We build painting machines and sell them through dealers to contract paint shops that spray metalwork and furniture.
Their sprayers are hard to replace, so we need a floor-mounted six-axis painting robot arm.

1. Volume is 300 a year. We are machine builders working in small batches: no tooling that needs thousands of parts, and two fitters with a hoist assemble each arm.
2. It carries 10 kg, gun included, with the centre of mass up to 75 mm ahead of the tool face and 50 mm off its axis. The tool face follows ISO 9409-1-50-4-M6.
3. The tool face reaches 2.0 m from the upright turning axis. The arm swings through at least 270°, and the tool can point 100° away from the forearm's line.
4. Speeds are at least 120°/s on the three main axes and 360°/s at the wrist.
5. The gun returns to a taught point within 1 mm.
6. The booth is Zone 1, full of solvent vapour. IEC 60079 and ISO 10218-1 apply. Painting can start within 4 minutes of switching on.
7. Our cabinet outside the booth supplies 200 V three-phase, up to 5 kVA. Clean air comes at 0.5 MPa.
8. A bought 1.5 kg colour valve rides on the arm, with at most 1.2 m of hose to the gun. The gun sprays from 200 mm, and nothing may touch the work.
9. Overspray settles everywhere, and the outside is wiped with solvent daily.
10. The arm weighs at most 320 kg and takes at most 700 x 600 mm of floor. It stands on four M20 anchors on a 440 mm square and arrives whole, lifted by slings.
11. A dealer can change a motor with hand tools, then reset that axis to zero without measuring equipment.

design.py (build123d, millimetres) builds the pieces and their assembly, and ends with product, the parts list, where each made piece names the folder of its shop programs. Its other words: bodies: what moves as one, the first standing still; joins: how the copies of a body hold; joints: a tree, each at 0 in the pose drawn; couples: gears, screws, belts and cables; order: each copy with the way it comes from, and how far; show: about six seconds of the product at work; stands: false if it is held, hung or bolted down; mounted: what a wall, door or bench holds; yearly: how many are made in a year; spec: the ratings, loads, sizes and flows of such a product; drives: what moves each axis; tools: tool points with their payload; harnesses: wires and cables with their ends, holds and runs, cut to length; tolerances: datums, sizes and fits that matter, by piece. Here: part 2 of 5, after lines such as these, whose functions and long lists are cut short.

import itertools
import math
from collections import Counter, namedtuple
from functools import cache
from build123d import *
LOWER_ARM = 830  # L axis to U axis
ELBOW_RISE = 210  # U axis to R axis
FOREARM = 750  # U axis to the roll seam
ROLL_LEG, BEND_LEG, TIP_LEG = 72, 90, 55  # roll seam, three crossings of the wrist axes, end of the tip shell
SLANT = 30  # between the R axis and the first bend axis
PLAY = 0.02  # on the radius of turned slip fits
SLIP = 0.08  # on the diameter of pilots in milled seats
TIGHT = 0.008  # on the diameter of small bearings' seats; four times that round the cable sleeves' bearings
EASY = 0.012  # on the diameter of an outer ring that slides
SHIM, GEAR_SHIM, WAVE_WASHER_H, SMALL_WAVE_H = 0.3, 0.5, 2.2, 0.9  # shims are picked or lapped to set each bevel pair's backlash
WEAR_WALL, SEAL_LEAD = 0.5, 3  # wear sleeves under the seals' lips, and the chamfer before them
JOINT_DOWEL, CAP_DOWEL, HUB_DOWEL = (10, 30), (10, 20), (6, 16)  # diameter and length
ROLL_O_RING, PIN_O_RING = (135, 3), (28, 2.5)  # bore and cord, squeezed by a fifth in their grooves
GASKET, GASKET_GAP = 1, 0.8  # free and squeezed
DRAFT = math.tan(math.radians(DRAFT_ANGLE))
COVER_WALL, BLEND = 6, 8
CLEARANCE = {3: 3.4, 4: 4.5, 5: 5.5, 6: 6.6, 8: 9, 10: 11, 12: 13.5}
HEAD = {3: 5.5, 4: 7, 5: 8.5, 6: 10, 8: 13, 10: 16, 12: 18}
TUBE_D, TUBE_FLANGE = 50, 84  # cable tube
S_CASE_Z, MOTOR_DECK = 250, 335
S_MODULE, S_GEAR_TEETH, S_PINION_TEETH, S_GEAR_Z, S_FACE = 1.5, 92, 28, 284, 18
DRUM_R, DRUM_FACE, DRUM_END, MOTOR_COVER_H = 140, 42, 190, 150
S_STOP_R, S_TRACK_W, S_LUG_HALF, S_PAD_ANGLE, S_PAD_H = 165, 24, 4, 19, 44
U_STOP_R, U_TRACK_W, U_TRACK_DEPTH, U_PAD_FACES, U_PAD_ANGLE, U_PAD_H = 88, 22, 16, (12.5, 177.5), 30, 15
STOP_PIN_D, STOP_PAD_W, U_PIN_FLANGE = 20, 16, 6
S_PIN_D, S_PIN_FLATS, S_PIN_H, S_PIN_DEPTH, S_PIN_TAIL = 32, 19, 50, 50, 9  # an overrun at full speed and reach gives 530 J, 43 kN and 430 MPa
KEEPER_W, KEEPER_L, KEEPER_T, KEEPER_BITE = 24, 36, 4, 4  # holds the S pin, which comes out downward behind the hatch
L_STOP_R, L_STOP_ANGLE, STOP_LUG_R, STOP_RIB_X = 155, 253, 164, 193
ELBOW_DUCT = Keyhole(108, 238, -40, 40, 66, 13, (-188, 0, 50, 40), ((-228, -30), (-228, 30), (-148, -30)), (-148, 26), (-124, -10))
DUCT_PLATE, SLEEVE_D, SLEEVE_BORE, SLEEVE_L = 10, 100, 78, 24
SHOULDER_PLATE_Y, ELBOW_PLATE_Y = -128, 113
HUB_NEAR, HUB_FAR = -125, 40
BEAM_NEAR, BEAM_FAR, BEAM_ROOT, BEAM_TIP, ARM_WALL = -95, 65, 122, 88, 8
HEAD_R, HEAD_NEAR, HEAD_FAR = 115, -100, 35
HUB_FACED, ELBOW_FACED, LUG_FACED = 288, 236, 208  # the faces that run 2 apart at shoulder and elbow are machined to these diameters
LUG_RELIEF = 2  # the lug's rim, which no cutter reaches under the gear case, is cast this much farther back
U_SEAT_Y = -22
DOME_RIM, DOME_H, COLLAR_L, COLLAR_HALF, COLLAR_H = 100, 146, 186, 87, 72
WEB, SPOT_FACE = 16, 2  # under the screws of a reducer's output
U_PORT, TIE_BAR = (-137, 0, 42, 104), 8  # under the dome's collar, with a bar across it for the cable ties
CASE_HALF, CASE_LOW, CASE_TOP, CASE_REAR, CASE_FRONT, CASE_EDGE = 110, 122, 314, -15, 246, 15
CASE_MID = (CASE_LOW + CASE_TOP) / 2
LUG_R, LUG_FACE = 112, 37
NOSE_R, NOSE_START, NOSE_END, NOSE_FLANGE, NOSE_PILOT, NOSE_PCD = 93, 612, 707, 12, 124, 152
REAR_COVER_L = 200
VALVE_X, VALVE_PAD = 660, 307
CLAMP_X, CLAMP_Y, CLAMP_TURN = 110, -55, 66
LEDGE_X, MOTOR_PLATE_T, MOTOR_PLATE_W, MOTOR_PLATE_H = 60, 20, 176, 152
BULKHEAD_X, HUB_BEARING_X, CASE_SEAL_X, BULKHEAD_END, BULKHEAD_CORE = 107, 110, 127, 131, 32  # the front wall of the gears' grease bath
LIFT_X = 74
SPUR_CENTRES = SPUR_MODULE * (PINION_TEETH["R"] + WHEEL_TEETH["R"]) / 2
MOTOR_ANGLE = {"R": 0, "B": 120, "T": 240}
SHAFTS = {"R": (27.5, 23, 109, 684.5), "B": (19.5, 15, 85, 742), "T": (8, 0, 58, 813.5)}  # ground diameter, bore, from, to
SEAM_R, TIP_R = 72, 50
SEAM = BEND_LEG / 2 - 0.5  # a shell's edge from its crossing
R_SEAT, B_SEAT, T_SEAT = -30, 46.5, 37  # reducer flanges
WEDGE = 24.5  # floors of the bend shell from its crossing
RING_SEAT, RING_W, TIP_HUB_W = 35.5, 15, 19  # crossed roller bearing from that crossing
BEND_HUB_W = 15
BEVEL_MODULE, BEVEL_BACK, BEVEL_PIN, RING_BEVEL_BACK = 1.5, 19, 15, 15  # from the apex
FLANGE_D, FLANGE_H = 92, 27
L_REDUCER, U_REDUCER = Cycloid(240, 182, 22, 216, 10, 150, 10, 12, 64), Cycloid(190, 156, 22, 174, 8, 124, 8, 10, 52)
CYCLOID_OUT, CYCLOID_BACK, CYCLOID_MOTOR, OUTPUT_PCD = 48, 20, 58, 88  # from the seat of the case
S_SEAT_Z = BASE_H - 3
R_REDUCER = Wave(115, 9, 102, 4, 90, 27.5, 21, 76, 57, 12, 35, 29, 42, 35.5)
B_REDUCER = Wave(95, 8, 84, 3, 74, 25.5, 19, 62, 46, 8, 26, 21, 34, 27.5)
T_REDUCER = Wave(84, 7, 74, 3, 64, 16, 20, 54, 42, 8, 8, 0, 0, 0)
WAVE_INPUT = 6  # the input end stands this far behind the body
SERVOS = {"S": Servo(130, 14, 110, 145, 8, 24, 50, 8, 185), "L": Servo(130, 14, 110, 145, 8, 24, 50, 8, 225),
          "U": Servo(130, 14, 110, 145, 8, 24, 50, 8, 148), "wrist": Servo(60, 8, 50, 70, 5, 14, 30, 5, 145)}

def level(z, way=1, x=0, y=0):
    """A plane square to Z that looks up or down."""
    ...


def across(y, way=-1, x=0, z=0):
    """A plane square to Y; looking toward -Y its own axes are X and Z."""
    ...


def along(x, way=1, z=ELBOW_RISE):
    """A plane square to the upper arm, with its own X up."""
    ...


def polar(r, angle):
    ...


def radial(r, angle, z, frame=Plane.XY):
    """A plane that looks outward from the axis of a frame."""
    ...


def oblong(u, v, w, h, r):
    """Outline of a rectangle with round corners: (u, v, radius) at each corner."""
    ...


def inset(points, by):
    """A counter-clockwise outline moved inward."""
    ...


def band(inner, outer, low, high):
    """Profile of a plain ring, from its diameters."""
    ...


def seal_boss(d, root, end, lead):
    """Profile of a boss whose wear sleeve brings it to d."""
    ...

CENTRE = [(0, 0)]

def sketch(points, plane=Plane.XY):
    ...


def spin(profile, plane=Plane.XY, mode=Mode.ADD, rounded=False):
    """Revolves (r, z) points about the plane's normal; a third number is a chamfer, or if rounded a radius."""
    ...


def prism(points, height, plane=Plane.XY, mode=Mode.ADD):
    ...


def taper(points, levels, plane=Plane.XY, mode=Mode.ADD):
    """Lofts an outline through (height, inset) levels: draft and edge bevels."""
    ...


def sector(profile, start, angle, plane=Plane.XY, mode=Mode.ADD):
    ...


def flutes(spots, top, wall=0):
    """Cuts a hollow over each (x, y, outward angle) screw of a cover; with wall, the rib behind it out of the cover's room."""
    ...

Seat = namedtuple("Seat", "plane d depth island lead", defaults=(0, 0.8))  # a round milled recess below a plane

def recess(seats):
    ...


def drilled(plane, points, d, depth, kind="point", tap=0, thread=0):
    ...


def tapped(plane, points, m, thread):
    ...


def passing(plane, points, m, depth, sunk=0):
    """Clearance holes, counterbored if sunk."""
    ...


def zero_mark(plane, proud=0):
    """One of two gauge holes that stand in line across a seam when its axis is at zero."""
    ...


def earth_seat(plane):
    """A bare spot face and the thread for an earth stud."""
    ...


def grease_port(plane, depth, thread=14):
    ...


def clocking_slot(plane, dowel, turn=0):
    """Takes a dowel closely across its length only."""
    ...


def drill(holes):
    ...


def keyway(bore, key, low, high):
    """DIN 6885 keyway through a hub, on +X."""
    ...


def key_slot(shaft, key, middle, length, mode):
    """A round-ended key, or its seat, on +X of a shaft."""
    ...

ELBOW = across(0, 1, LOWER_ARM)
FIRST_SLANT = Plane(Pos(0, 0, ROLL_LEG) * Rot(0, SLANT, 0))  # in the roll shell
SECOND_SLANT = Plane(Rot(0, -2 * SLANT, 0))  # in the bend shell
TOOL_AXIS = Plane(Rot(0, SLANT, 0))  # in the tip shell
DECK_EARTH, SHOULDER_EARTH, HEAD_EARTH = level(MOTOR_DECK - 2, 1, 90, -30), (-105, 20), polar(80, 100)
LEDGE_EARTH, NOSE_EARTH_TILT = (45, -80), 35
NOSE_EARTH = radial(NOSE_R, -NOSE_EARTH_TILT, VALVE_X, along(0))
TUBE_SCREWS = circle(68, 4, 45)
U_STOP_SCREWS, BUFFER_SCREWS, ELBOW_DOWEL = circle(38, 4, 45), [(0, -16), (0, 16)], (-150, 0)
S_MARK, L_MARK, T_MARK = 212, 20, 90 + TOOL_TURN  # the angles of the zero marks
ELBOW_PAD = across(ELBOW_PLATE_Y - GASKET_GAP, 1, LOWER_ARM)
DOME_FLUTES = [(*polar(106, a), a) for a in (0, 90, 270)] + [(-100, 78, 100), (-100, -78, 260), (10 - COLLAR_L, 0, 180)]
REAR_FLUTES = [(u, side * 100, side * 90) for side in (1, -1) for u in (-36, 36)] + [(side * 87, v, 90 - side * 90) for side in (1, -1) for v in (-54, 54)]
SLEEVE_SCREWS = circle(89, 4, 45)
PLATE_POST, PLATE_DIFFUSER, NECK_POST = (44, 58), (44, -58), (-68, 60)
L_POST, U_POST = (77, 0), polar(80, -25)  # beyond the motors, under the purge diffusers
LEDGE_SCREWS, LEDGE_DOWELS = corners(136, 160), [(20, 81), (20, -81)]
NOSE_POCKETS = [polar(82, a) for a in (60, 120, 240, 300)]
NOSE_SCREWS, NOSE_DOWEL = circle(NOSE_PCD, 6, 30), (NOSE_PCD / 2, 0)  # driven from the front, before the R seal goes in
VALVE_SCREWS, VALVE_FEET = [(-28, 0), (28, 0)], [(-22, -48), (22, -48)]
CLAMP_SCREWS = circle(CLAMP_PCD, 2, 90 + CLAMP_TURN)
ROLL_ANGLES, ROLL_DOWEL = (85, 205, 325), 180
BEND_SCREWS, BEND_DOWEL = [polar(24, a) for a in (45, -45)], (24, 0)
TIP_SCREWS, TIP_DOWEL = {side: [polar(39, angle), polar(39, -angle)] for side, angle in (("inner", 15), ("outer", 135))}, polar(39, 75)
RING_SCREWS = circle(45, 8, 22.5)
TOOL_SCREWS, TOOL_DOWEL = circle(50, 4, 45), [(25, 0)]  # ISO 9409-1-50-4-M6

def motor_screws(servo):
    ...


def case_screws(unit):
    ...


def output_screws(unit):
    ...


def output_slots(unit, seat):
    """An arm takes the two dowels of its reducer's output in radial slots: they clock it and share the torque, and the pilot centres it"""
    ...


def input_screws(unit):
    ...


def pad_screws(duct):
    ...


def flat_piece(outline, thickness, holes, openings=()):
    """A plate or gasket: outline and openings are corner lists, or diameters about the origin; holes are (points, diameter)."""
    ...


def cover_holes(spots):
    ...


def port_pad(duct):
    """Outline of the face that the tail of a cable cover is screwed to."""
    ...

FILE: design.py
def sleeve_seats(face):
    """Seal and bearing of a cable sleeve, and the way to the screws behind them."""
    return [Seat(face, SLEEVE_D + 20, 11), Seat(face.offset(-11), SLEEVE_D + 16 - 4 * TIGHT, 8, lead=0.5), Seat(face.offset(-19), SLEEVE_D + 11, 6, lead=0)]


# ======== Lower arm
L_OUTPUT_Y = DRUM_FACE - CYCLOID_OUT
U_MOTOR_Y, U_OUTPUT_Y = U_SEAT_Y - CYCLOID_MOTOR, U_SEAT_Y + CYCLOID_OUT
OUTPUT_DOWEL_DEPTH, OUTPUT_SLOT_DEPTH, PAD_DOWEL_DEPTH = 14, 20, 20  # in a reducer's output, in the arm on it and in the elbow's pad
COLLAR = [(-COLLAR_L - 3, 0, 150), (22 - COLLAR_L, -COLLAR_HALF, 22), (0, -COLLAR_HALF, 0), (0, COLLAR_HALF, 0), (22 - COLLAR_L, COLLAR_HALF, 22)]


def lower_beam(wall, start, end):
    """The tapered box section; its sides are drafted from the middle."""
    sections = []
    for x in (start, end):
        half = BEAM_ROOT + (BEAM_TIP - BEAM_ROOT) * (x - 60) / (LOWER_ARM - 130)
        lean = half * DRAFT
        ring = [(BEAM_NEAR, 0, 0), (BEAM_NEAR + lean, -half, 24), (BEAM_FAR - lean, -half, 24), (BEAM_FAR, 0, 0), (BEAM_FAR - lean, half, 24), (BEAM_NEAR + lean, half, 24)]
        sections.append(sketch(inset(ring, wall), Plane.YZ.offset(x)))
    loft(sections, ruled=True)


def lower_reliefs(wall):
    """Clears the lower arm of the turret's drum and of the upper arm's lug."""
    spin(band(0, HUB_FACED + 2 * wall, HUB_FAR - wall, 90), across(0, 1), Mode.SUBTRACT)
    spin(band(0, ELBOW_FACED + 2 * wall, HEAD_FAR - wall, 90), ELBOW, Mode.SUBTRACT)


@cache
def lower_arm_outside():
    with BuildPart() as arm:
        lower_beam(0, 50, LOWER_ARM - 50)
        spin(band(0, 2 * DRUM_R, HUB_NEAR, 88), across(0, 1))
        fillet(arm.edges(Select.NEW), 2 * BLEND)
        spin(band(0, 2 * HEAD_R, HEAD_NEAR, 88), ELBOW)
        fillet(arm.edges(Select.NEW), BLEND / 2)
        lower_reliefs(0)
        sector([(DRUM_R - 8, -42), (STOP_LUG_R, -38, 5), (STOP_LUG_R, HUB_FAR - 5, 5), (DRUM_R - 8, HUB_FAR - 4)], 45, 51, across(0, 1))  # stop lug
        prism(COLLAR, -32, across(HEAD_NEAR, -1, LOWER_ARM))
        taper(port_pad(ELBOW_DUCT), [(-56, -5), (0, 0)], ELBOW_PAD)
        fillet(arm.edges(Select.NEW), BLEND)
    return arm.part


@cache
def lower_arm_room():
    with BuildPart() as room:
        lower_beam(ARM_WALL, 60, LOWER_ARM - HEAD_R + 3)
        lower_reliefs(ARM_WALL + 2)
        spin(band(0, 2 * DRUM_R + 8, L_OUTPUT_Y - WEB - SPOT_FACE, 90), across(0, 1), Mode.SUBTRACT)
        spin([(0, HUB_NEAR - 4), (52, HUB_NEAR - 4), (52, HUB_NEAR + 24), (70, HUB_NEAR + 24), (84, HUB_NEAR + 11), (DRUM_R - 10, HUB_NEAR + 11, 6),
              (DRUM_R - 10, L_OUTPUT_Y - WEB - SPOT_FACE, 6), (0, L_OUTPUT_Y - WEB - SPOT_FACE)], across(0, 1))
        prism(oblong(*ELBOW_DUCT.port, 10), -80, ELBOW_PAD.offset(4))
        prism(oblong(*U_PORT, 12), -34, across(HEAD_NEAR - 4, -1, LOWER_ARM))
        spin([(0, 0), (10, 0), (7, -19), (0, -19)], across(HEAD_NEAR, -1, LOWER_ARM + DOME_FLUTES[-1][0]), Mode.SUBTRACT)  # keeps a screw hole blind
        prism(oblong(U_PORT[0], 0, U_PORT[2] + 8, TIE_BAR, 0), -TIE_BAR, across(BEAM_NEAR + 1, -1, LOWER_ARM), Mode.SUBTRACT)
        prism(oblong(STOP_RIB_X, BEAM_ROOT - 10, 24, 44, 6), BEAM_FAR - BEAM_NEAR, across(BEAM_FAR), Mode.SUBTRACT)  # rib behind the back buffer's mark
    return room.part


LOWER_ARM_SEATS = [*sleeve_seats(across(HUB_NEAR)), Seat(across(HUB_FAR, 1), L_REDUCER.od + 24, 13), Seat(across(HUB_FAR - 13, 1), L_REDUCER.od + 10, 30, lead=0),
                   Seat(across(L_OUTPUT_Y + 3, 1), L_REDUCER.output + SLIP, 3), Seat(ELBOW.offset(HEAD_FAR), U_REDUCER.od + 10, 12),
                   Seat(ELBOW.offset(HEAD_FAR - 12), U_REDUCER.od + 4, HEAD_FAR - 12 - U_SEAT_Y, lead=0), Seat(ELBOW.offset(U_SEAT_Y), U_REDUCER.body + SLIP, 38),
                   Seat(across(HEAD_NEAR, -1, LOWER_ARM), 190, U_MOTOR_Y - HEAD_NEAR), Seat(across(U_MOTOR_Y, -1, LOWER_ARM), SERVOS["U"].pilot + SLIP, 21)]
# Grease goes in on a reducer's motor side and out on its output side: U in, U out and L out
LOWER_ARM_PLUGS = [radial(HEAD_R, 315, U_SEAT_Y - 29, ELBOW), radial(HEAD_R, 255, U_OUTPUT_Y - 14, ELBOW), radial(DRUM_R, 180, L_OUTPUT_Y + 10, across(0, 1))]


def lower_arm_holes():
    web = across(L_OUTPUT_Y - WEB - SPOT_FACE)
    return (drilled(web, output_screws(L_REDUCER), 21, SPOT_FACE, "flat") + passing(web, output_screws(L_REDUCER), 12, WEB + SPOT_FACE) + tapped(ELBOW.offset(U_SEAT_Y), case_screws(U_REDUCER), 8, 16)
            + tapped(across(U_MOTOR_Y, -1, LOWER_ARM), motor_screws(SERVOS["U"]), 8, 13) + tapped(across(HEAD_NEAR, -1, LOWER_ARM), DOME_FLUTES, 6, 12)
            + drilled(ELBOW_PAD, [ELBOW_DOWEL], JOINT_DOWEL[0] - 0.03, PAD_DOWEL_DEPTH + 1, "ream")
            + tapped(across(U_MOTOR_Y, -1, LOWER_ARM), [U_POST, HEAD_EARTH], 6, 10) + zero_mark(radial(DRUM_R, L_MARK + 90, HUB_FAR - 20, across(0, 1))) + zero_mark(radial(HEAD_R, 270, HEAD_FAR - 20, ELBOW))
            + tapped(ELBOW_PAD, pad_screws(ELBOW_DUCT), 6, 12) + [h for port, depth in zip(LOWER_ARM_PLUGS, (40, 20, 17)) for h in grease_port(port, depth)])


def make_lower_arm():
    with BuildPart() as arm:
        add(lower_arm_outside())
        add(lower_arm_room(), mode=Mode.SUBTRACT)
        recess(LOWER_ARM_SEATS)
        extrude(output_slots(L_REDUCER, across(L_OUTPUT_Y, 1)), OUTPUT_SLOT_DEPTH, dir=(0, -1, 0), mode=Mode.SUBTRACT)
        drill(lower_arm_holes())
    return arm.part


@cache
def elbow_dome_casting():
    with BuildPart() as dome:
        for wall in (0, COVER_WALL):
            r, rim, top, low = HEAD_R - wall, DOME_RIM - wall / 2, DOME_H - wall, -bool(wall)
            with BuildPart(mode=Mode.SUBTRACT if wall else Mode.ADD):
                with BuildSketch(Plane.XZ.rotated((0, 0, 45))) as section:
                    with BuildLine():
                        Polyline((0, top), (0, low), (r, low), (r - 2.5, rim))
                        TangentArc((0, top), (r - 2.5, rim), tangent=(1, 0))
                    make_face()
                    fillet(section.vertices().sort_by(Axis.Y)[-2], 22 - wall)
                revolve(axis=Axis.Z)
                taper(inset(COLLAR, wall), [(low, 0), (COLLAR_H - 12 - wall / 2, 1.5), (COLLAR_H - wall, 12 - wall / 2)])
                flutes(DOME_FLUTES, DOME_H, wall)
    return dome.part


def make_elbow_dome():
    with BuildPart() as dome:
        add(elbow_dome_casting())
        drill(cover_holes(DOME_FLUTES))
    return dome.part


def make_dome_gasket():
    with BuildPart() as gasket:
        with BuildSketch():
            Circle(HEAD_R)
            add(sketch(COLLAR))
            Circle(96, mode=Mode.SUBTRACT)
            add(sketch(inset(COLLAR, 18)), mode=Mode.SUBTRACT)
            with Locations(*[f[:2] for f in DOME_FLUTES]):
                Circle(3.5, mode=Mode.SUBTRACT)
        extrude(amount=GASKET)
    return gasket.part


# ======== Upper arm
CASE_SIDE = [(-60, CASE_LOW, 0), (140, CASE_LOW, 22), (CASE_FRONT, 202, 22), (CASE_FRONT, CASE_TOP, 22), (-60, CASE_TOP, 0)]
BEAM_ROWS = [(30, 127, 282), (120, 109, 280), (NOSE_START + 20, 132, 272)]
NECK = [(-8, 40), (66, 40), (84, 80), (134, 140), (-8, 140)]
CHIN = [(500, 128, 0), (NOSE_END - 32, 109, 12), (NOSE_END - 32, 157, 0), (500, 157, 0)]  # the far side of the beam runs on under the nose, and bears a square pad
LEDGE_OPENING = oblong(0, CASE_MID + 2, 138, 126, 26)


def upper_beam(wall, rows):
    """The forearm's box section through (x, low, top) rows; top and bottom are drafted from the middle."""
    rings = [(x, [(-66, low + 1.5, 24), (0, low, 0), (66, low + 1.5, 24), (66, top - 1.5, 32), (0, top, 0), (-66, top - 1.5, 32)]) for x, low, top in rows]
    loft([sketch(inset(ring, wall), Plane.YZ.offset(x)) for x, ring in rings], ruled=True)


@cache
def upper_arm_outside():
    side = CASE_HALF - CASE_EDGE
    with BuildPart() as arm:
        taper(CASE_SIDE, [(-CASE_HALF, CASE_EDGE), (-side, 0), (0, -side * DRAFT), (side, 0), (CASE_HALF, CASE_EDGE)], across(0))
        split(bisect_by=Plane.YZ.offset(CASE_REAR))
        upper_beam(0, BEAM_ROWS[1:])
        fillet(arm.edges(Select.NEW), BLEND)
        upper_beam(0, BEAM_ROWS[:2])
        spin([(0, NOSE_START - 70), (58, NOSE_START - 70), (NOSE_R, NOSE_START - 12, 6), (NOSE_R, NOSE_END), (0, NOSE_END)], along(0), rounded=True)
        spin([(0, LUG_FACE), (LUG_R, LUG_FACE), (LUG_R - 1.6, CASE_HALF, 2), (0, CASE_HALF)], across(0, 1))
        taper(NECK, [(-LUG_FACE, 0), (-CASE_HALF, 1.6)], across(0))
        taper(oblong(VALVE_X, 0, 80, 36, 8), [(VALVE_PAD - 12, -3), (VALVE_PAD, 0)])
        fillet(arm.edges(Select.NEW), 3)
        spin(band(LUG_FACED - 2, ELBOW_FACED, LUG_FACE, LUG_FACE + LUG_RELIEF), across(0, 1), Mode.SUBTRACT)
        taper(CHIN, [(-64, 5), (-60, 1.3), (0, 0), (24, 9)], across(0))
        taper(oblong(NOSE_END - 60, 134, 40, 34, 6), [(-67, 1.5), (-60, 0)], across(0))
        for u, v in NOSE_POCKETS:
            way = -math.copysign(1, v)
            taper(oblong(-25, 0, 50, 22, 4), [(0, 0), (32, -0.7)], across(way * 62, way, NOSE_END - NOSE_FLANGE, ELBOW_RISE + u), Mode.SUBTRACT)
    return arm.part


@cache
def upper_arm_room():
    inner = lambda low: oblong(0, (low + CASE_TOP - ARM_WALL) / 2, 2 * (CASE_HALF - ARM_WALL), CASE_TOP - ARM_WALL - low, 22)
    with BuildPart() as room:
        prism(oblong(0, CASE_MID, MOTOR_PLATE_W + 4, MOTOR_PLATE_H + 4, 12), LEDGE_X - CASE_REAR + 4, Plane.YZ.offset(CASE_REAR - 4))
        prism(inner(CASE_LOW + ARM_WALL), LEDGE_X - 10, Plane.YZ.offset(5))
        prism(LEDGE_OPENING, 20, Plane.YZ.offset(LEDGE_X - 1))
        loft([sketch(inner(low), Plane.YZ.offset(x)) for x, low in ((LEDGE_X + 16, 130), (134, 130), (CASE_FRONT - 14, 204))], ruled=True)
        upper_beam(ARM_WALL - 1, BEAM_ROWS[1:])
        prism(oblong(0, CASE_MID, 2 * CASE_HALF, CASE_TOP - CASE_LOW, 0), ARM_WALL, Plane.YZ.offset(BULKHEAD_X), Mode.SUBTRACT)
        spin([(0, BULKHEAD_X), (35, BULKHEAD_X), (29, BULKHEAD_END), (0, BULKHEAD_END)], along(0), Mode.SUBTRACT)
        spin(band(0, BULKHEAD_CORE, BULKHEAD_X - 1, BULKHEAD_END + 1), along(0))
        spin([(0, CASE_TOP - 33), (12, CASE_TOP - 33), (13.5, CASE_TOP), (0, CASE_TOP)], level(0, 1, LIFT_X), Mode.SUBTRACT)
        spin(band(0, NOSE_PILOT - 12, NOSE_START + 10, NOSE_END + 4), along(0))
        spin([(0, U_OUTPUT_Y + WEB + SPOT_FACE), (62, U_OUTPUT_Y + WEB + SPOT_FACE), (72, LUG_FACE + 11), (LUG_R - 10, LUG_FACE + 11, 5), (LUG_R - 10, CASE_HALF - 24, 5),
              (52, CASE_HALF - 24), (52, CASE_HALF + 4), (0, CASE_HALF + 4)], across(0, 1))
        prism(oblong(30, 67, 50, 36, 8), 80, level(70))
        for u, v in CLAMP_SCREWS:
            spin([(0, CASE_TOP - 20), (8, CASE_TOP - 20), (11, CASE_TOP), (0, CASE_TOP)], level(0, 1, CLAMP_X + u, CLAMP_Y + v), Mode.SUBTRACT)
    return room.part


UPPER_ARM_SEATS = [*sleeve_seats(across(CASE_HALF, 1)), Seat(across(U_OUTPUT_Y - 3), U_REDUCER.output + SLIP, 3), Seat(along(NOSE_END), NOSE_PILOT, 7)]
WAVE_SEAT_X = HUB_BEARING_X + 7 + WAVE_WASHER_H
BULKHEAD_SEATS = [Seat(along(BULKHEAD_X, -1), 47 + EASY, WAVE_SEAT_X - BULKHEAD_X), Seat(along(WAVE_SEAT_X, -1), 42, CASE_SEAL_X - WAVE_SEAT_X, lead=0.5),
                  Seat(along(CASE_SEAL_X, -1), 38, BULKHEAD_END - CASE_SEAL_X + 1, lead=0)]  # the R wheel's bearing and seal
LUG_BOSS_D, STOP_TRACK = 170, (U_PAD_FACES[0] - U_PAD_ANGLE, U_PAD_FACES[1] + U_PAD_ANGLE)
CLAMP_FACE = Plane((CLAMP_X, CLAMP_Y, CASE_TOP + (CASE_HALF - CASE_EDGE + CLAMP_Y) * DRAFT), x_dir=(1, 0, 0), z_dir=(0, -DRAFT, 1))
CASE_RIDGE = CASE_TOP + (CASE_HALF - CASE_EDGE) * DRAFT
CASE_PLUGS = [across(CASE_HALF, 1, 92, z) for z in (262, 160)]  # grease in and out


def stop_track(start, end):
    with BuildSketch() as track:
        SlotArc(Edge.make_circle(U_STOP_R, start_angle=start, end_angle=end), U_TRACK_W)
    return track.sketch.face()


# The robot is hoisted folded, as drawn, on three slings: two to the cap's eyes, and one to an M12 eye on the gear case, whose place a plug takes afterwards.
# Its centre of gravity, 51 ahead of the S axis, lies within the three, and the third sling takes a quarter of the weight.
def lifting_thread():
    return drilled(level(CASE_RIDGE, 1, LIFT_X), CENTRE, 32, SPOT_FACE, "flat") + tapped(level(CASE_RIDGE, 1, LIFT_X), CENTRE, 12, 23)


def nose_dowel_slot():
    return clocking_slot(along(NOSE_END, z=ELBOW_RISE + NOSE_DOWEL[0]), HUB_DOWEL[0])


def upper_arm_holes():
    ledge, web = along(LEDGE_X, -1, CASE_MID), across(U_OUTPUT_Y + WEB + SPOT_FACE, 1)
    return (drilled(web, output_screws(U_REDUCER), 21, SPOT_FACE, "flat") + passing(web, output_screws(U_REDUCER), 10, WEB + SPOT_FACE) + tapped(along(CASE_REAR, -1, CASE_MID), REAR_FLUTES, 6, 12)
            + tapped(ledge, LEDGE_SCREWS, 5, 11.5) + drilled(ledge, LEDGE_DOWELS, 5, 11, "ream") + tapped(along(NOSE_END), NOSE_SCREWS, 8, 18)
            + tapped(level(VALVE_PAD, 1, VALVE_X), VALVE_SCREWS, 6, 12) + tapped(CLAMP_FACE, CLAMP_SCREWS, 6, 12) + [h for port in CASE_PLUGS for h in tapped(port, CENTRE, 10, 14)]
            + tapped(ledge, [LEDGE_EARTH], 6, 9.5) + earth_seat(NOSE_EARTH) + lifting_thread() + zero_mark(radial(LUG_R, 180, LUG_FACE + 7, across(0, 1))))


def make_upper_arm():
    with BuildPart() as arm:
        add(upper_arm_outside())
        spin(seal_boss(LUG_BOSS_D, LUG_FACE, U_OUTPUT_Y - 3, SEAL_LEAD), across(0, 1))
        add(upper_arm_room(), mode=Mode.SUBTRACT)
        recess(UPPER_ARM_SEATS + BULKHEAD_SEATS)
        extrude(output_slots(U_REDUCER, across(U_OUTPUT_Y)), OUTPUT_SLOT_DEPTH, dir=(0, 1, 0), mode=Mode.SUBTRACT)
        extrude(across(CASE_HALF, 1) * stop_track(*STOP_TRACK), U_TRACK_DEPTH, dir=(0, -1, 0), mode=Mode.SUBTRACT)
        extrude(nose_dowel_slot(), HUB_DOWEL[1] / 2 + 1, dir=(-1, 0, 0), mode=Mode.SUBTRACT)
        drill(upper_arm_holes())
    return arm.part


def rear_section(z, wall=0):
    """Outline of the wrist motor cover at a height over its rim; its top falls away at the end."""
    by = z * DRAFT * 1.5 + max(z - REAR_COVER_L + 14, 0) * 0.9 + wall
    fall = max(z - 136, 0) * 0.55
    return oblong(-fall / 2, 0, CASE_TOP - CASE_LOW + 2 - 2 * by - fall, 2 * CASE_HALF - 2 * by, 26 - wall)


@cache
def rear_cover_casting():
    with BuildPart() as cover:
        for wall in (0, COVER_WALL):
            with BuildPart(mode=Mode.SUBTRACT if wall else Mode.ADD):
                loft([sketch(rear_section(z, wall), level(z)) for z in (-bool(wall), 136, REAR_COVER_L - 14, REAR_COVER_L - wall)], ruled=True)
                flutes(REAR_FLUTES, REAR_COVER_L + 2, wall)
    return cover.part


def make_wrist_motor_cover():
    with BuildPart() as cover:
        add(rear_cover_casting())
        drill(cover_holes(REAR_FLUTES))
    return cover.part


def make_rear_gasket():
    return flat_piece(rear_section(0, 1), GASKET, [(REAR_FLUTES, 7)], [oblong(0, 0, MOTOR_PLATE_H + 4, MOTOR_PLATE_W + 4, 12)])


PLATE_AXIS = ELBOW_RISE - CASE_MID
MOTOR_SPOTS = {name: (PLATE_AXIS + polar(SPUR_CENTRES, a)[0], -polar(SPUR_CENTRES, a)[1]) for name, a in MOTOR_ANGLE.items()}
MOTOR_PLATE_SEATS = [Seat(level(0, -1, PLATE_AXIS), 24 + EASY, 5, lead=0.5), Seat(level(5, -1, PLATE_AXIS), 21, 1.5, lead=0),  # blind, so the plate shuts the grease bath
                     *[Seat(level(MOTOR_PLATE_T, 1, *spot), SERVOS["wrist"].pilot + SLIP, MOTOR_PLATE_T + 0.5, lead=0.5) for spot in MOTOR_SPOTS.values()]]
DOWEL_HOLE, DOWEL_SLOT = (level(0, -1, *spot) for spot in LEDGE_DOWELS)
DOWEL_SLOT_DEPTH = 12


def dowel_slot():
    """The second dowel only clocks the plate."""
    with BuildSketch(DOWEL_SLOT) as slot:
        SlotOverall(8, 5 + PLAY, rotation=90)
    return slot.sketch.face()


def motor_plate_holes():
    top = level(MOTOR_PLATE_T)
    return (passing(top, LEDGE_SCREWS, 5, MOTOR_PLATE_T) + passing(top, [LEDGE_EARTH], 6, MOTOR_PLATE_T)
            + drilled(DOWEL_HOLE, CENTRE, 5, MOTOR_PLATE_T + 1.5, "ream") + tapped(top, [PLATE_POST, PLATE_DIFFUSER, NECK_POST], 6, 11)
            + [h for spot in MOTOR_SPOTS.values() for h in tapped(level(MOTOR_PLATE_T, 1, *spot), motor_screws(SERVOS["wrist"]), 5, 9)])


def make_wrist_motor_plate():
    with BuildPart() as plate:
        prism(oblong(0, 0, MOTOR_PLATE_H, MOTOR_PLATE_W, 11), MOTOR_PLATE_T)
        recess(MOTOR_PLATE_SEATS)
        extrude(dowel_slot(), DOWEL_SLOT_DEPTH, dir=(0, 0, 1), mode=Mode.SUBTRACT)
        drill(motor_plate_holes())
    return plate.part


# ======== Wrist shells
def horn(rings):
    """Lofts a smooth bent body through (plane, radius) circles."""
    loft([Face(Wire.make_circle(r, plane)) for plane, r in rings])


SKIRT_D, SPIGOT_D, SPIGOT_L, SEAM_SEAL = 150, 125, 8, 137  # where the wrist's seals run
R_OUTPUT_Z = R_SEAT + R_REDUCER.out
ROLL_HUB_TOP, ROLL_SCREW_Z, ROLL_SCREW_R, ROLL_SCREW_SEAT = 28, 20, 79, R_OUTPUT_Z + 30
ROLL_STEP_D, ROLL_STEP_TOP = 140, 38  # the hub's O-ring lies on this step, beyond the screws and the notch
ROLL_GROOVE = (ROLL_STEP_D - 4.7, ROLL_HUB_TOP + 3.5, ROLL_HUB_TOP + 7.5)


@cache
def roll_shell_outside():
    with BuildPart() as shell:
        horn([(level(0), NOSE_R - 2), (level(20), 89), (Plane(Pos(0, 0, 44) * Rot(0, 5, 0)), 83), (Plane(Pos(4, 0, 71) * Rot(0, 17, 0)), 75),
              (FIRST_SLANT.offset(29), SEAM_R), (FIRST_SLANT.offset(SEAM), SEAM_R)])
    return shell.part


@cache
def roll_shell_room():
    with BuildPart() as room:
        horn([(level(ROLL_STEP_TOP + 1), 76), (Plane(Pos(1, 0, 54) * Rot(0, 9, 0)), 72), (Plane(Pos(4, 0, 71) * Rot(0, 17, 0)), 67), (FIRST_SLANT.offset(29), SEAM_R - 8)])
        spin(band(0, ROLL_STEP_D - 10, -4, ROLL_STEP_TOP + 2))
    return room.part


ROLL_SHELL_SEATS = [Seat(level(0, -1), SKIRT_D, ROLL_HUB_TOP), Seat(FIRST_SLANT.offset(SEAM), SEAM_SEAL, SPIGOT_L, 98, 0.5), Seat(FIRST_SLANT.offset(B_SEAT), B_REDUCER.body + SLIP, 19, lead=0.5),
                    Seat(level(ROLL_HUB_TOP, -1), ROLL_STEP_D, ROLL_STEP_TOP - ROLL_HUB_TOP + 2, lead=1.5)]
ROLL_PLUGS = [radial(84, a, 50) for a in (100, -100)]  # grease in and out
ROLL_DOWEL_Z, ROLL_DOWEL_PROUD, ROLL_NOTCH_DEPTH = 6, 5, 10


def roll_notch():
    """It slides over the hub's dowel."""
    with BuildSketch(level(0, -1, *polar(SKIRT_D / 2, ROLL_DOWEL))) as notch:
        SlotCenterToCenter(2 * ROLL_DOWEL_PROUD + 1, HUB_DOWEL[0] + PLAY)
    return notch.sketch.face()


def roll_shell_holes():
    return (tapped(FIRST_SLANT.offset(B_SEAT), case_screws(B_REDUCER), 3, 6) + [h for port in ROLL_PLUGS for h in tapped(port, CENTRE, 10, 15)]
            + zero_mark(radial(NOSE_R - 2, 0, 8)) + zero_mark(radial(SEAM_R, 90, SEAM - 12, FIRST_SLANT), 0.5)
            + [h for a in ROLL_ANGLES for h in passing(radial(NOSE_R - 2, a, ROLL_SCREW_Z), CENTRE, 6, NOSE_R - SKIRT_D / 2, NOSE_R - 2 - ROLL_SCREW_R)])


def make_roll_shell():
    with BuildPart() as shell:
        add(roll_shell_outside())
        spin(band(0, 98, SEAM, B_SEAT), FIRST_SLANT)
        add(roll_shell_room(), mode=Mode.SUBTRACT)
        recess(ROLL_SHELL_SEATS)
        extrude(roll_notch(), ROLL_NOTCH_DEPTH, dir=(0, 0, 1), mode=Mode.SUBTRACT)
        drill(roll_shell_holes())
    return shell.part


@cache
def bend_shell_outside():
    with BuildPart() as shell:
        with BuildSketch(level(-SEAM)):
            Circle(SEAM_R)
        revolve(axis=Axis((-SEAM / math.tan(math.radians(SLANT)), 0, -SEAM), (0, -1, 0)), revolution_arc=2 * SLANT)
    return shell.part


BEND_MOUTH, BEND_FACE = SEAM + SPIGOT_L, level(BEND_HUB_W - WEDGE, -1)
BEND_COLLAR_D, BEND_COLLAR = 68, 2.5  # the hub's collar reaches this far over the B reducer's output, and as far the other way
BEND_SHELL_SEATS = [Seat(level(-BEND_MOUTH, -1), SPIGOT_D - 7, BEND_MOUTH - WEDGE - 1, lead=0), Seat(level(-WEDGE - 1, -1), BEND_COLLAR_D + 1, BEND_COLLAR + 1.5, lead=0),
                    Seat(level(BEND_COLLAR + 0.5 - WEDGE, -1), B_REDUCER.out_d, BEND_HUB_W - BEND_COLLAR - 0.5, lead=0.5),
                    Seat(BEND_FACE, 34, 12, lead=0), Seat(SECOND_SLANT.offset(BEND_MOUTH), SPIGOT_D - 7, BEND_MOUTH - RING_SEAT, lead=0),
                    Seat(SECOND_SLANT.offset(RING_SEAT), SPIGOT_D - 7, RING_SEAT - WEDGE - 1, 56, 0), Seat(SECOND_SLANT.offset(RING_SEAT), 35, RING_SEAT + 2, lead=0.5)]
BEND_SCREW_SEAT, SHELL_TOP = 47.5, 76
BEND_PLUGS = [Plane((35, 52 * side, 19.5), z_dir=(7, 7 * side, 4)) for side in (1, -1)] + [radial(SEAM_R, a, -32) for a in (270, 75)]  # grease in and out: middle bevels, coupling pair


def hub_screw_holes(face, spots, m, seat):
    """Screws that draw a shell's face onto its hub: drilled from that face, and counterbored from the other end."""
    return drilled(face, spots, CLEARANCE[m], seat - face.origin.Z + 1) + drilled(level(SHELL_TOP), spots, HEAD[m] + 1, SHELL_TOP - seat, "flat")


def hub_dowel_hole(face, spot):
    return drilled(level(face.origin.Z, face.z_dir.Z, *spot), CENTRE, HUB_DOWEL[0], HUB_DOWEL[1] / 2 + 1, "ream")


def bend_shell_holes():
    return (tapped(SECOND_SLANT.offset(RING_SEAT), RING_SCREWS, 4, 8) + hub_screw_holes(BEND_FACE, BEND_SCREWS, 8, BEND_SCREW_SEAT) + hub_dowel_hole(BEND_FACE, BEND_DOWEL)
            + [h for port, depth in zip(BEND_PLUGS, (60, 60, 20, 20)) for h in grease_port(port, depth, 17)] + zero_mark(radial(SEAM_R, 90, 10 - SEAM), 0.5))


def make_bend_shell():
    with BuildPart() as shell:
        add(bend_shell_outside())
        for side in (level(0, -1), SECOND_SLANT):
            spin(seal_boss(SPIGOT_D, SEAM, BEND_MOUTH, 1), side)
        recess(BEND_SHELL_SEATS)
        drill(bend_shell_holes())
    return shell.part


@cache
def tip_shell_outside():
    with BuildPart() as shell:
        horn([(level(-SEAM), SEAM_R), (level(-32), SEAM_R - 0.3), (Plane(Pos(2, 0, -3) * Rot(0, 14, 0)), 67), (TOOL_AXIS.offset(28), 59), (TOOL_AXIS.offset(TIP_LEG), TIP_R)])
    return shell.part


TIP_HUB_Z = RING_SEAT + RING_W - BEND_LEG
TIP_FACE, TIP_SCREW_SEATS = level(TIP_HUB_Z + TIP_HUB_W, -1), {"inner": -11.5, "outer": 38.5}  # the inner pair lies under the T reducer
TIP_PLUGS = [radial(68, a, -8) for a in (90, -90)]  # grease in and out
TIP_SHELL_SEATS = [Seat(level(-SEAM, -1), SEAM_SEAL, SPIGOT_L, lead=0.5), Seat(level(SPIGOT_L - SEAM, -1), B_REDUCER.od, TIP_HUB_Z + TIP_HUB_W + SEAM - SPIGOT_L, lead=0.5),
                   Seat(level(TIP_HUB_Z + TIP_HUB_W, -1), 50, 22, lead=0), Seat(TOOL_AXIS.offset(TIP_LEG), T_REDUCER.od + 2, TIP_LEG - T_SEAT + GEAR_SHIM, lead=0.5),
                   Seat(TOOL_AXIS.offset(T_SEAT - GEAR_SHIM), T_REDUCER.body + SLIP, T_REDUCER.depth + 1 - GEAR_SHIM, lead=0.5), Seat(TOOL_AXIS.offset(T_SEAT - T_REDUCER.depth - 1), 48, 22, lead=0)]


def tip_shell_holes():
    return (tapped(TOOL_AXIS.offset(T_SEAT - GEAR_SHIM), case_screws(T_REDUCER), 3, 9.5) + [h for side, seat in TIP_SCREW_SEATS.items() for h in hub_screw_holes(TIP_FACE, TIP_SCREWS[side], 6, seat)]
            + hub_dowel_hole(TIP_FACE, TIP_DOWEL) + [h for port in TIP_PLUGS for h in grease_port(port.offset(2), 47, 16)]
            + zero_mark(radial(SEAM_R, 90, 14 - SEAM), 0.5) + zero_mark(radial(TIP_R + 8, 90, T_SEAT - 5, TOOL_AXIS), 1))


def make_tip_shell():
    with BuildPart() as shell:
        add(tip_shell_outside())
        recess(TIP_SHELL_SEATS)
        drill(tip_shell_holes())
    return shell.part


# ======== Turned pieces: (r, z) profiles, with a chamfer as third number
def turned(profile, holes=()):
    with BuildPart() as piece:
        spin(profile)
        drill(holes)
    return piece.part


def groove(d, low, high):
    spin(band(d, d + 6, low, high), mode=Mode.SUBTRACT)


def housing(d):
    """Radius of the bore that grips a bearing's outer ring."""
    return (d - TIGHT) / 2


def journal(d):
    """Radius of the shaft that grips its inner ring."""
    return (d + 1.5 * TIGHT) / 2


TUBE_L, TUBE_FOOT = MOTOR_DECK - S_SEAT_Z + 8, 4
CABLE_TUBE = [(22, 0, 1.5), ((TUBE_FLANGE - SLIP) / 2, 0, 0.5), ((TUBE_FLANGE - SLIP) / 2, TUBE_FOOT), (TUBE_D / 2, TUBE_FOOT), (TUBE_D / 2, TUBE_L, 0.8), (22, TUBE_L, 1.5)]
CABLE_TUBE_HOLES = passing(level(0, -1), TUBE_SCREWS, 4, TUBE_FOOT)


def make_cable_tube():  # keeps the S reducer's grease off the harness
    return turned(CABLE_TUBE, CABLE_TUBE_HOLES)


CABLE_SLEEVE = [(SLEEVE_BORE / 2, 0, 0.5), (SLEEVE_D / 2, 0, 0.5), (SLEEVE_D / 2, SLEEVE_L - 10), (SLEEVE_D / 2 - PLAY, SLEEVE_L - 9), (SLEEVE_D / 2 - PLAY, SLEEVE_L, 1),
                (SLEEVE_BORE / 2, SLEEVE_L, 5)]  # its end slides into the bearing
CABLE_SLEEVE_HOLES = tapped(level(0, -1), SLEEVE_SCREWS, 4, 10)


def make_cable_sleeve():
    return turned(CABLE_SLEEVE, CABLE_SLEEVE_HOLES)


S_STOP_PIN = [(0, -S_PIN_DEPTH - S_PIN_TAIL), (S_PIN_D / 2 - PLAY, -S_PIN_DEPTH - S_PIN_TAIL, 1), (S_PIN_D / 2 - PLAY, S_PIN_H, 1.5), (0, S_PIN_H)]
S_PIN_GROOVE = (PIN_O_RING[0], -33.15, -30)
S_STOP_PIN_HOLES = tapped(level(-S_PIN_DEPTH - S_PIN_TAIL, -1), CENTRE, 8, 12)  # for a puller

U_PIN_END = CASE_HALF - U_TRACK_DEPTH + 2 - ELBOW_PLATE_Y - DUCT_PLATE
U_STOP_PIN = [(0, U_PIN_END), (STOP_PIN_D / 2 - PLAY, U_PIN_END, 1), (STOP_PIN_D / 2 - PLAY, 0), (26, 0, 0.5), (26, U_PIN_FLANGE, 1.5), (0, U_PIN_FLANGE)]
U_STOP_PIN_HOLES = passing(level(U_PIN_FLANGE), U_STOP_SCREWS, 6, U_PIN_FLANGE)


def s_pin_slot():
    return sketch(oblong(0, SPOT_FACE - S_PIN_DEPTH - KEEPER_T / 2, S_PIN_D, KEEPER_T + 0.2, 2), Plane.YZ.offset(S_PIN_D / 2))


def make_s_stop_pin():
    with BuildPart() as pin:
        spin(S_STOP_PIN)
        groove(*S_PIN_GROOVE)
        for side in (1, -1):  # flats, with which it fits the track
            prism(oblong(side * S_PIN_D / 2, 0, S_PIN_D - S_PIN_FLATS, S_PIN_D, 0), S_PIN_H, mode=Mode.SUBTRACT)
        extrude(s_pin_slot(), KEEPER_BITE, dir=(-1, 0, 0), mode=Mode.SUBTRACT)
        drill(S_STOP_PIN_HOLES)
    return pin.part


def make_u_stop_pin():
    return turned(U_STOP_PIN, U_STOP_PIN_HOLES)


def make_s_stop_pad():  # 95 Shore A; it fills its track when 45% shorter
    slope = math.tan(math.radians(S_PAD_ANGLE / 2))
    near, far = S_STOP_R - STOP_PAD_W / 2 - 1, S_STOP_R + STOP_PAD_W / 2 - 1
    with BuildPart() as pad:
        prism([(near, -near * slope), (far, -far * slope), (far, far * slope), (near, near * slope)], S_PAD_H)
    return pad.part


def make_u_stop_pad():  # 95 Shore A; its round end lies in the end of the track
    with BuildPart() as pad:
        sector(band(2 * U_STOP_R - STOP_PAD_W, 2 * U_STOP_R + STOP_PAD_W, 0, U_PAD_H), 0, 2 * U_PAD_ANGLE)
        extrude(stop_track(0, U_PAD_ANGLE), U_PAD_H, dir=(0, 0, 1), mode=Mode.INTERSECT)
    return pad.part


MOUNT_Z = NOSE_END - FOREARM
WRIST_MOUNT = [(R_REDUCER.body / 2 + PLAY, MOUNT_Z - 6, 0.5), ((NOSE_PILOT - SLIP) / 2, MOUNT_Z - 6, 0.8), ((NOSE_PILOT - SLIP) / 2, MOUNT_Z), (NOSE_R, MOUNT_Z, 1), (NOSE_R, -12, 1),
               (NOSE_R - 2, -12), (NOSE_R - 2, -1, 1), (SKIRT_D / 2 + 10, -1, 0.8), (SKIRT_D / 2 + 10, -11), (SKIRT_D / 2 + 2, -11), (SKIRT_D / 2 + 2, -13), (65, -13), (65, R_SEAT), (R_REDUCER.body / 2 + PLAY, R_SEAT, 0.5)]
MOUNT_SCREW_SEAT, MOUNT_PLUGS = MOUNT_Z + 19, [radial(NOSE_R, a, R_SEAT + 6) for a in (120, 300)]  # grease out and in
WRIST_MOUNT_HOLES = (tapped(level(R_SEAT), case_screws(R_REDUCER), 4, 9) + passing(level(-11), NOSE_SCREWS, 8, -11 - MOUNT_Z, -11 - MOUNT_SCREW_SEAT)
                     + hub_dowel_hole(level(MOUNT_Z, -1), NOSE_DOWEL) + zero_mark(radial(NOSE_R, 0, -18)) + [h for port in MOUNT_PLUGS for h in grease_port(port, 31)])


def make_wrist_mount():
    return turned(WRIST_MOUNT, WRIST_MOUNT_HOLES)


ROLL_HUB_END, REAR_BEARING_Z = ROLL_LEG - 27, -5  # the outer faces of its two 6005 bearings
ROLL_HUB_BORE, ROLL_SHOULDERS = (47 + EASY) / 2, (REAR_BEARING_Z + 12 + WAVE_WASHER_H, ROLL_HUB_END - 12 - SHIM)
ROLL_HUB = [(ROLL_HUB_BORE, R_OUTPUT_Z, 0.5), (R_REDUCER.out_d / 2 + PLAY, R_OUTPUT_Z), (R_REDUCER.out_d / 2 + PLAY, R_OUTPUT_Z - 2.5, 0.5), (SKIRT_D / 2, R_OUTPUT_Z - 2.5, 1), (SKIRT_D / 2, 0),
            ((SKIRT_D - SLIP) / 2, 1), ((SKIRT_D - SLIP) / 2, ROLL_HUB_TOP, 0.8), (ROLL_STEP_D / 2 - SLIP, ROLL_HUB_TOP), (ROLL_STEP_D / 2 - SLIP, ROLL_STEP_TOP, 0.5),
            (36, ROLL_STEP_TOP), (36, ROLL_HUB_END, 0.8), (ROLL_HUB_BORE, ROLL_HUB_END, 0.5),
            (ROLL_HUB_BORE, ROLL_SHOULDERS[1]), (20.5, ROLL_SHOULDERS[1]), (20.5, ROLL_SHOULDERS[0]), (ROLL_HUB_BORE, ROLL_SHOULDERS[0])]
ROLL_HUB_POCKET = Seat(level(ROLL_STEP_TOP), 106, ROLL_STEP_TOP - 2, 72, 0)  # it leaves the radial screws' holes blind
ROLL_HUB_HOLES = (drilled(level(ROLL_HUB_END), output_screws(R_REDUCER), HEAD[4] + 0.5, ROLL_HUB_END - ROLL_SCREW_SEAT, "flat")
                  + passing(level(R_OUTPUT_Z, -1), output_screws(R_REDUCER), 4, ROLL_SCREW_SEAT - R_OUTPUT_Z)
                  + [h for a in ROLL_ANGLES for h in tapped(radial(SKIRT_D / 2, a, ROLL_SCREW_Z), CENTRE, 6, 15)]
                  + drilled(radial(SKIRT_D / 2, ROLL_DOWEL, ROLL_DOWEL_Z), CENTRE, HUB_DOWEL[0], HUB_DOWEL[1] - ROLL_DOWEL_PROUD + 1, "ream"))


def make_roll_hub():
    with BuildPart() as hub:
        spin(ROLL_HUB)
        groove(*ROLL_GROOVE)
        recess([ROLL_HUB_POCKET])
        drill(ROLL_HUB_HOLES)
    return hub.part


# A bevel shaft slides into two 688 bearings. The rear one is pressed into its seat and locates the shaft, through the shim that sets the rear gear's mesh;
# the front one slides in its seat on a wave washer, which takes up the pins' spacing. A shim under the T reducer sets the last mesh.
SLIDING_688, SHOULDER_688 = (16 + EASY) / 2, 6.5
HUB_FRONT, HUB_BACK = WEDGE - BEVEL_BACK, WEDGE + BEVEL_BACK + SHIM - BEND_LEG  # outer faces of its two bearings
BEND_HUB = [(housing(16), HUB_BACK, 0.3), (10, HUB_BACK, 0.5), (10, -BEND_COLLAR), (BEND_COLLAR_D / 2, -BEND_COLLAR, 0.3), (BEND_COLLAR_D / 2, BEND_COLLAR, 0.3),
            ((B_REDUCER.out_d - SLIP) / 2, BEND_COLLAR), ((B_REDUCER.out_d - SLIP) / 2, BEND_HUB_W, 0.8), (17, BEND_HUB_W, 0.5), (17, HUB_FRONT), (SLIDING_688, HUB_FRONT, 0.3),
            (SLIDING_688, HUB_FRONT - 5 - SMALL_WAVE_H), (SHOULDER_688, HUB_FRONT - 5 - SMALL_WAVE_H), (SHOULDER_688, HUB_BACK + 5), (housing(16), HUB_BACK + 5)]
BEND_HUB_PILOT = Seat(level(-BEND_COLLAR, -1), B_REDUCER.out_d + PLAY, BEND_COLLAR, 20.5, 0.4)
BEND_HUB_HOLES = (passing(level(BEND_HUB_W), output_screws(B_REDUCER), 4, BEND_HUB_W, 5) + tapped(level(BEND_HUB_W), BEND_SCREWS, 8, BEND_HUB_W + 3)
                  + hub_dowel_hole(level(BEND_HUB_W), BEND_DOWEL)
                  + [h for a in (90, 270) for h in drilled(radial(B_REDUCER.out_d / 2, a, WEDGE - BEVEL_PIN), CENTRE, 5, 16)])  # for the gear's pin and its punch


def make_bend_hub():
    with BuildPart() as hub:
        spin(BEND_HUB)
        recess([BEND_HUB_PILOT])
        drill(BEND_HUB_HOLES)
    return hub.part


RING_FRONT, CARTRIDGE_START, CARTRIDGE_END = RING_SEAT + RING_W, BEVEL_BACK + SHIM, BEND_LEG - BEVEL_BACK
BEARING_CARTRIDGE = [(housing(16), CARTRIDGE_START, 0.3), (17.5 - PLAY, CARTRIDGE_START, 0.8), (17.5 - PLAY, RING_FRONT), (28, RING_FRONT, 0.3), (28, RING_FRONT + 4, 0.3), (12, RING_FRONT + 4),
                     (12, CARTRIDGE_END, 0.5), (SLIDING_688, CARTRIDGE_END, 0.3), (SLIDING_688, CARTRIDGE_END - 5 - SMALL_WAVE_H), (SHOULDER_688, CARTRIDGE_END - 5 - SMALL_WAVE_H),
                     (SHOULDER_688, CARTRIDGE_START + 5), (housing(16), CARTRIDGE_START + 5)]
BEARING_CARTRIDGE_HOLES = passing(level(RING_FRONT + 4), RING_SCREWS, 4, 4)


def make_bearing_cartridge():
    return turned(BEARING_CARTRIDGE, BEARING_CARTRIDGE_HOLES)


TIP_HUB = [(31, 1), (37, 1), (37, 0), (B_REDUCER.od / 2 + PLAY, 0), (B_REDUCER.od / 2 + PLAY, -3, 0.5), (51, -3, 0.3), (51, 2, 0.3), ((B_REDUCER.od - SLIP) / 2, 2),
           ((B_REDUCER.od - SLIP) / 2, TIP_HUB_W, 0.8), (31, TIP_HUB_W, 0.5)]
TIP_HUB_HOLES = (tapped(level(0, -1), case_screws(B_REDUCER), 3, 8) + tapped(level(TIP_HUB_W), TIP_SCREWS["inner"] + TIP_SCREWS["outer"], 6, 13)
                 + hub_dowel_hole(level(TIP_HUB_W), TIP_DOWEL))


def make_tip_hub():
    return turned(TIP_HUB, TIP_HUB_HOLES)


FLANGE_SKIRT = 72
TOOL_FLANGE = [(0, 0), (T_REDUCER.out_d / 2 + PLAY, 0), (T_REDUCER.out_d / 2 + PLAY, -2.5, 0.5), (33, -2.5), (33, -9, 0.3), (FLANGE_SKIRT / 2 - WEAR_WALL, -9, 1), (FLANGE_SKIRT / 2 - WEAR_WALL, -1), (FLANGE_D / 2, -1, 0.8),
               (FLANGE_D / 2, 13, 1.5), (31.5, 13), (31.5, FLANGE_H, 1), (15.75, FLANGE_H, 0.3), (15.75, FLANGE_H - 6), (0, FLANGE_H - 6)]  # ISO 9409-1-50-4-M6
TOOL_FLANGE_HOLES = (passing(level(FLANGE_H), output_screws(T_REDUCER), 4, FLANGE_H, FLANGE_H - 10) + tapped(level(FLANGE_H), TOOL_SCREWS, 6, 11)
                     + drilled(level(FLANGE_H), TOOL_DOWEL, 6, 9, "ream") + zero_mark(radial(FLANGE_D / 2, T_MARK, 6)))


def make_tool_flange():
    return turned(TOOL_FLANGE, TOOL_FLANGE_HOLES)


# ======== The three concentric shafts; z runs along the upper arm from the elbow
# Each is ground straight in one piece and located at the wrist. Its rear end slides 3 mm either way in its wheel, on a feather key.
APEX = FOREARM + ROLL_LEG
KEY, KEY_L, KEYS_AT = 2, 14, {"R": (119, 675), "B": (95,), "T": (68,)}
R_INPUT, R_HEAD_L = FOREARM + R_SEAT - R_REDUCER.depth - WAVE_INPUT, 20
B_FLANGE, T_JOURNAL, B_JOURNALS = APEX - RING_BEVEL_BACK, APEX - BEVEL_BACK - SHIM - 5, (FOREARM + ROLL_HUB_END - 12, FOREARM + REAR_BEARING_Z)
R_SOCKET, B_SOCKET, B_SOCKET_L = SHAFTS["R"][0] / 2, SHAFTS["B"][0] / 2 - PLAY - TIGHT / 2, 30  # the B tube is pressed in, 0.03 tight
R_SHAFT_HEAD = [(R_SOCKET, R_INPUT - R_HEAD_L, 0.5), (23.5, R_INPUT - R_HEAD_L, 0.5), (23.5, R_INPUT + 3, 0.5), (R_REDUCER.in_d / 2, R_INPUT + 3, 0.5), (R_REDUCER.in_d / 2, R_INPUT),
                (12, R_INPUT), (12, SHAFTS["R"][3]), (R_SOCKET, SHAFTS["R"][3])]
R_SHAFT_HEAD_HOLES = passing(level(R_INPUT - R_HEAD_L, -1), input_screws(R_REDUCER), 3, R_HEAD_L) + tapped(radial(23.5, 90, KEYS_AT["R"][1]), CENTRE, 5, 12)
CIRCLIP_T, CIRCLIP_GROOVE = 1.2, (23.9, B_JOURNALS[1] - 1.3, B_JOURNALS[1])  # DIN 471 25 x 1.2
B_SHAFT_HEAD = [(B_SOCKET, SHAFTS["B"][3] - B_SOCKET_L, 0.5), (12.3, SHAFTS["B"][3] - B_SOCKET_L, 0.5), (12.3, B_JOURNALS[1] - 5), (journal(25), B_JOURNALS[1] - 4), (journal(25), B_JOURNALS[0] + 12),
                (15, B_JOURNALS[0] + 12), (15, B_JOURNALS[0] + 13), (B_REDUCER.in_d / 2 - PLAY, B_JOURNALS[0] + 13), (B_REDUCER.in_d / 2 - PLAY, B_FLANGE, 0.5),
                (8 + PLAY, B_FLANGE, 0.5), (8 + PLAY, T_JOURNAL), (7, T_JOURNAL), (7, SHAFTS["B"][3]), (B_SOCKET, SHAFTS["B"][3])]
B_SHAFT_HEAD_HOLES = tapped(level(B_FLANGE), input_screws(B_REDUCER), 3, 6.5)
STEADY_X, STEADY_BUSH = 425, [(4.15, 0, 2), (SHAFTS["B"][1] / 2 + 0.04, 0, 0.5), (SHAFTS["B"][1] / 2 + 0.04, 24, 0.5), (4.15, 24, 2)]
PIN_D, SHAFT_SHORT = 2.5, APEX - SHAFTS["T"][3]  # the cross pins, and the ends of the bevel shafts from an apex


def pin_hole(r, z):
    return drilled(across(-r, -1, 0, z), CENTRE, PIN_D, 2 * r + 0.5)


T_SHAFT_HOLES = pin_hole(4, APEX - BEVEL_PIN)
BEVEL_SHAFT = [(0, SHAFT_SHORT), (4 - EASY, SHAFT_SHORT, 0.5), (4 - EASY, BEND_LEG - SHAFT_SHORT, 0.5), (0, BEND_LEG - SHAFT_SHORT)]
BEVEL_SHAFT_HOLES = pin_hole(4, BEVEL_PIN) + pin_hole(4, BEND_LEG - BEVEL_PIN)


def shaft_flank(axis):
    """The ground outside of a shaft, with its end chamfers; under its gear the T rod keeps the size of its h6 bar."""
    d, bore, start, end = SHAFTS[axis]
    r = d / 2 - (PLAY / 2 if bore else PLAY)
    front = [(r, end - 1), (r - 0.2, end)] if bore else [(r, T_JOURNAL + 5), (d / 2, T_JOURNAL + 5 + SHIM), (d / 2, end)]
    return [(r - 0.2, start), (r, start + 1), *front]


def long_shaft(axis, holes=()):
    d, bore, start, end = SHAFTS[axis]
    with BuildPart() as shaft:
        spin([(bore / 2, start), *shaft_flank(axis), (bore / 2, end)])
        for middle in KEYS_AT[axis]:
            key_slot(d, KEY, middle, KEY_L, Mode.SUBTRACT)
        drill(holes)
    return shaft.part


def make_r_shaft_tube():
    return long_shaft("R")


def make_b_shaft_tube():
    return long_shaft("B")


def make_t_shaft_rod():
    return long_shaft("T", T_SHAFT_HOLES)


def make_steady_bush():  # halves the T rod's span, which puts its whirl at over twice its top speed
    return turned(STEADY_BUSH)


def make_r_shaft_head():
    with BuildPart() as head:
        spin(R_SHAFT_HEAD)
        keyway(SHAFTS["R"][0], KEY, R_INPUT - R_HEAD_L, R_INPUT)
        drill(R_SHAFT_HEAD_HOLES)
    return head.part


def make_b_shaft_head():
    with BuildPart() as head:
        spin(B_SHAFT_HEAD)
        groove(*CIRCLIP_GROOVE)
        drill(B_SHAFT_HEAD_HOLES)
    return head.part


def make_bevel_shaft():
    return turned(BEVEL_SHAFT, BEVEL_SHAFT_HOLES)


# ======== Gears
Spur = namedtuple("Spur", "profile teeth low high bore key holes journals", defaults=((), ()))
S_GEAR_TIP, S_PINION_TIP = (S_MODULE * (z + 2) / 2 for z in (S_GEAR_TEETH, S_PINION_TEETH))
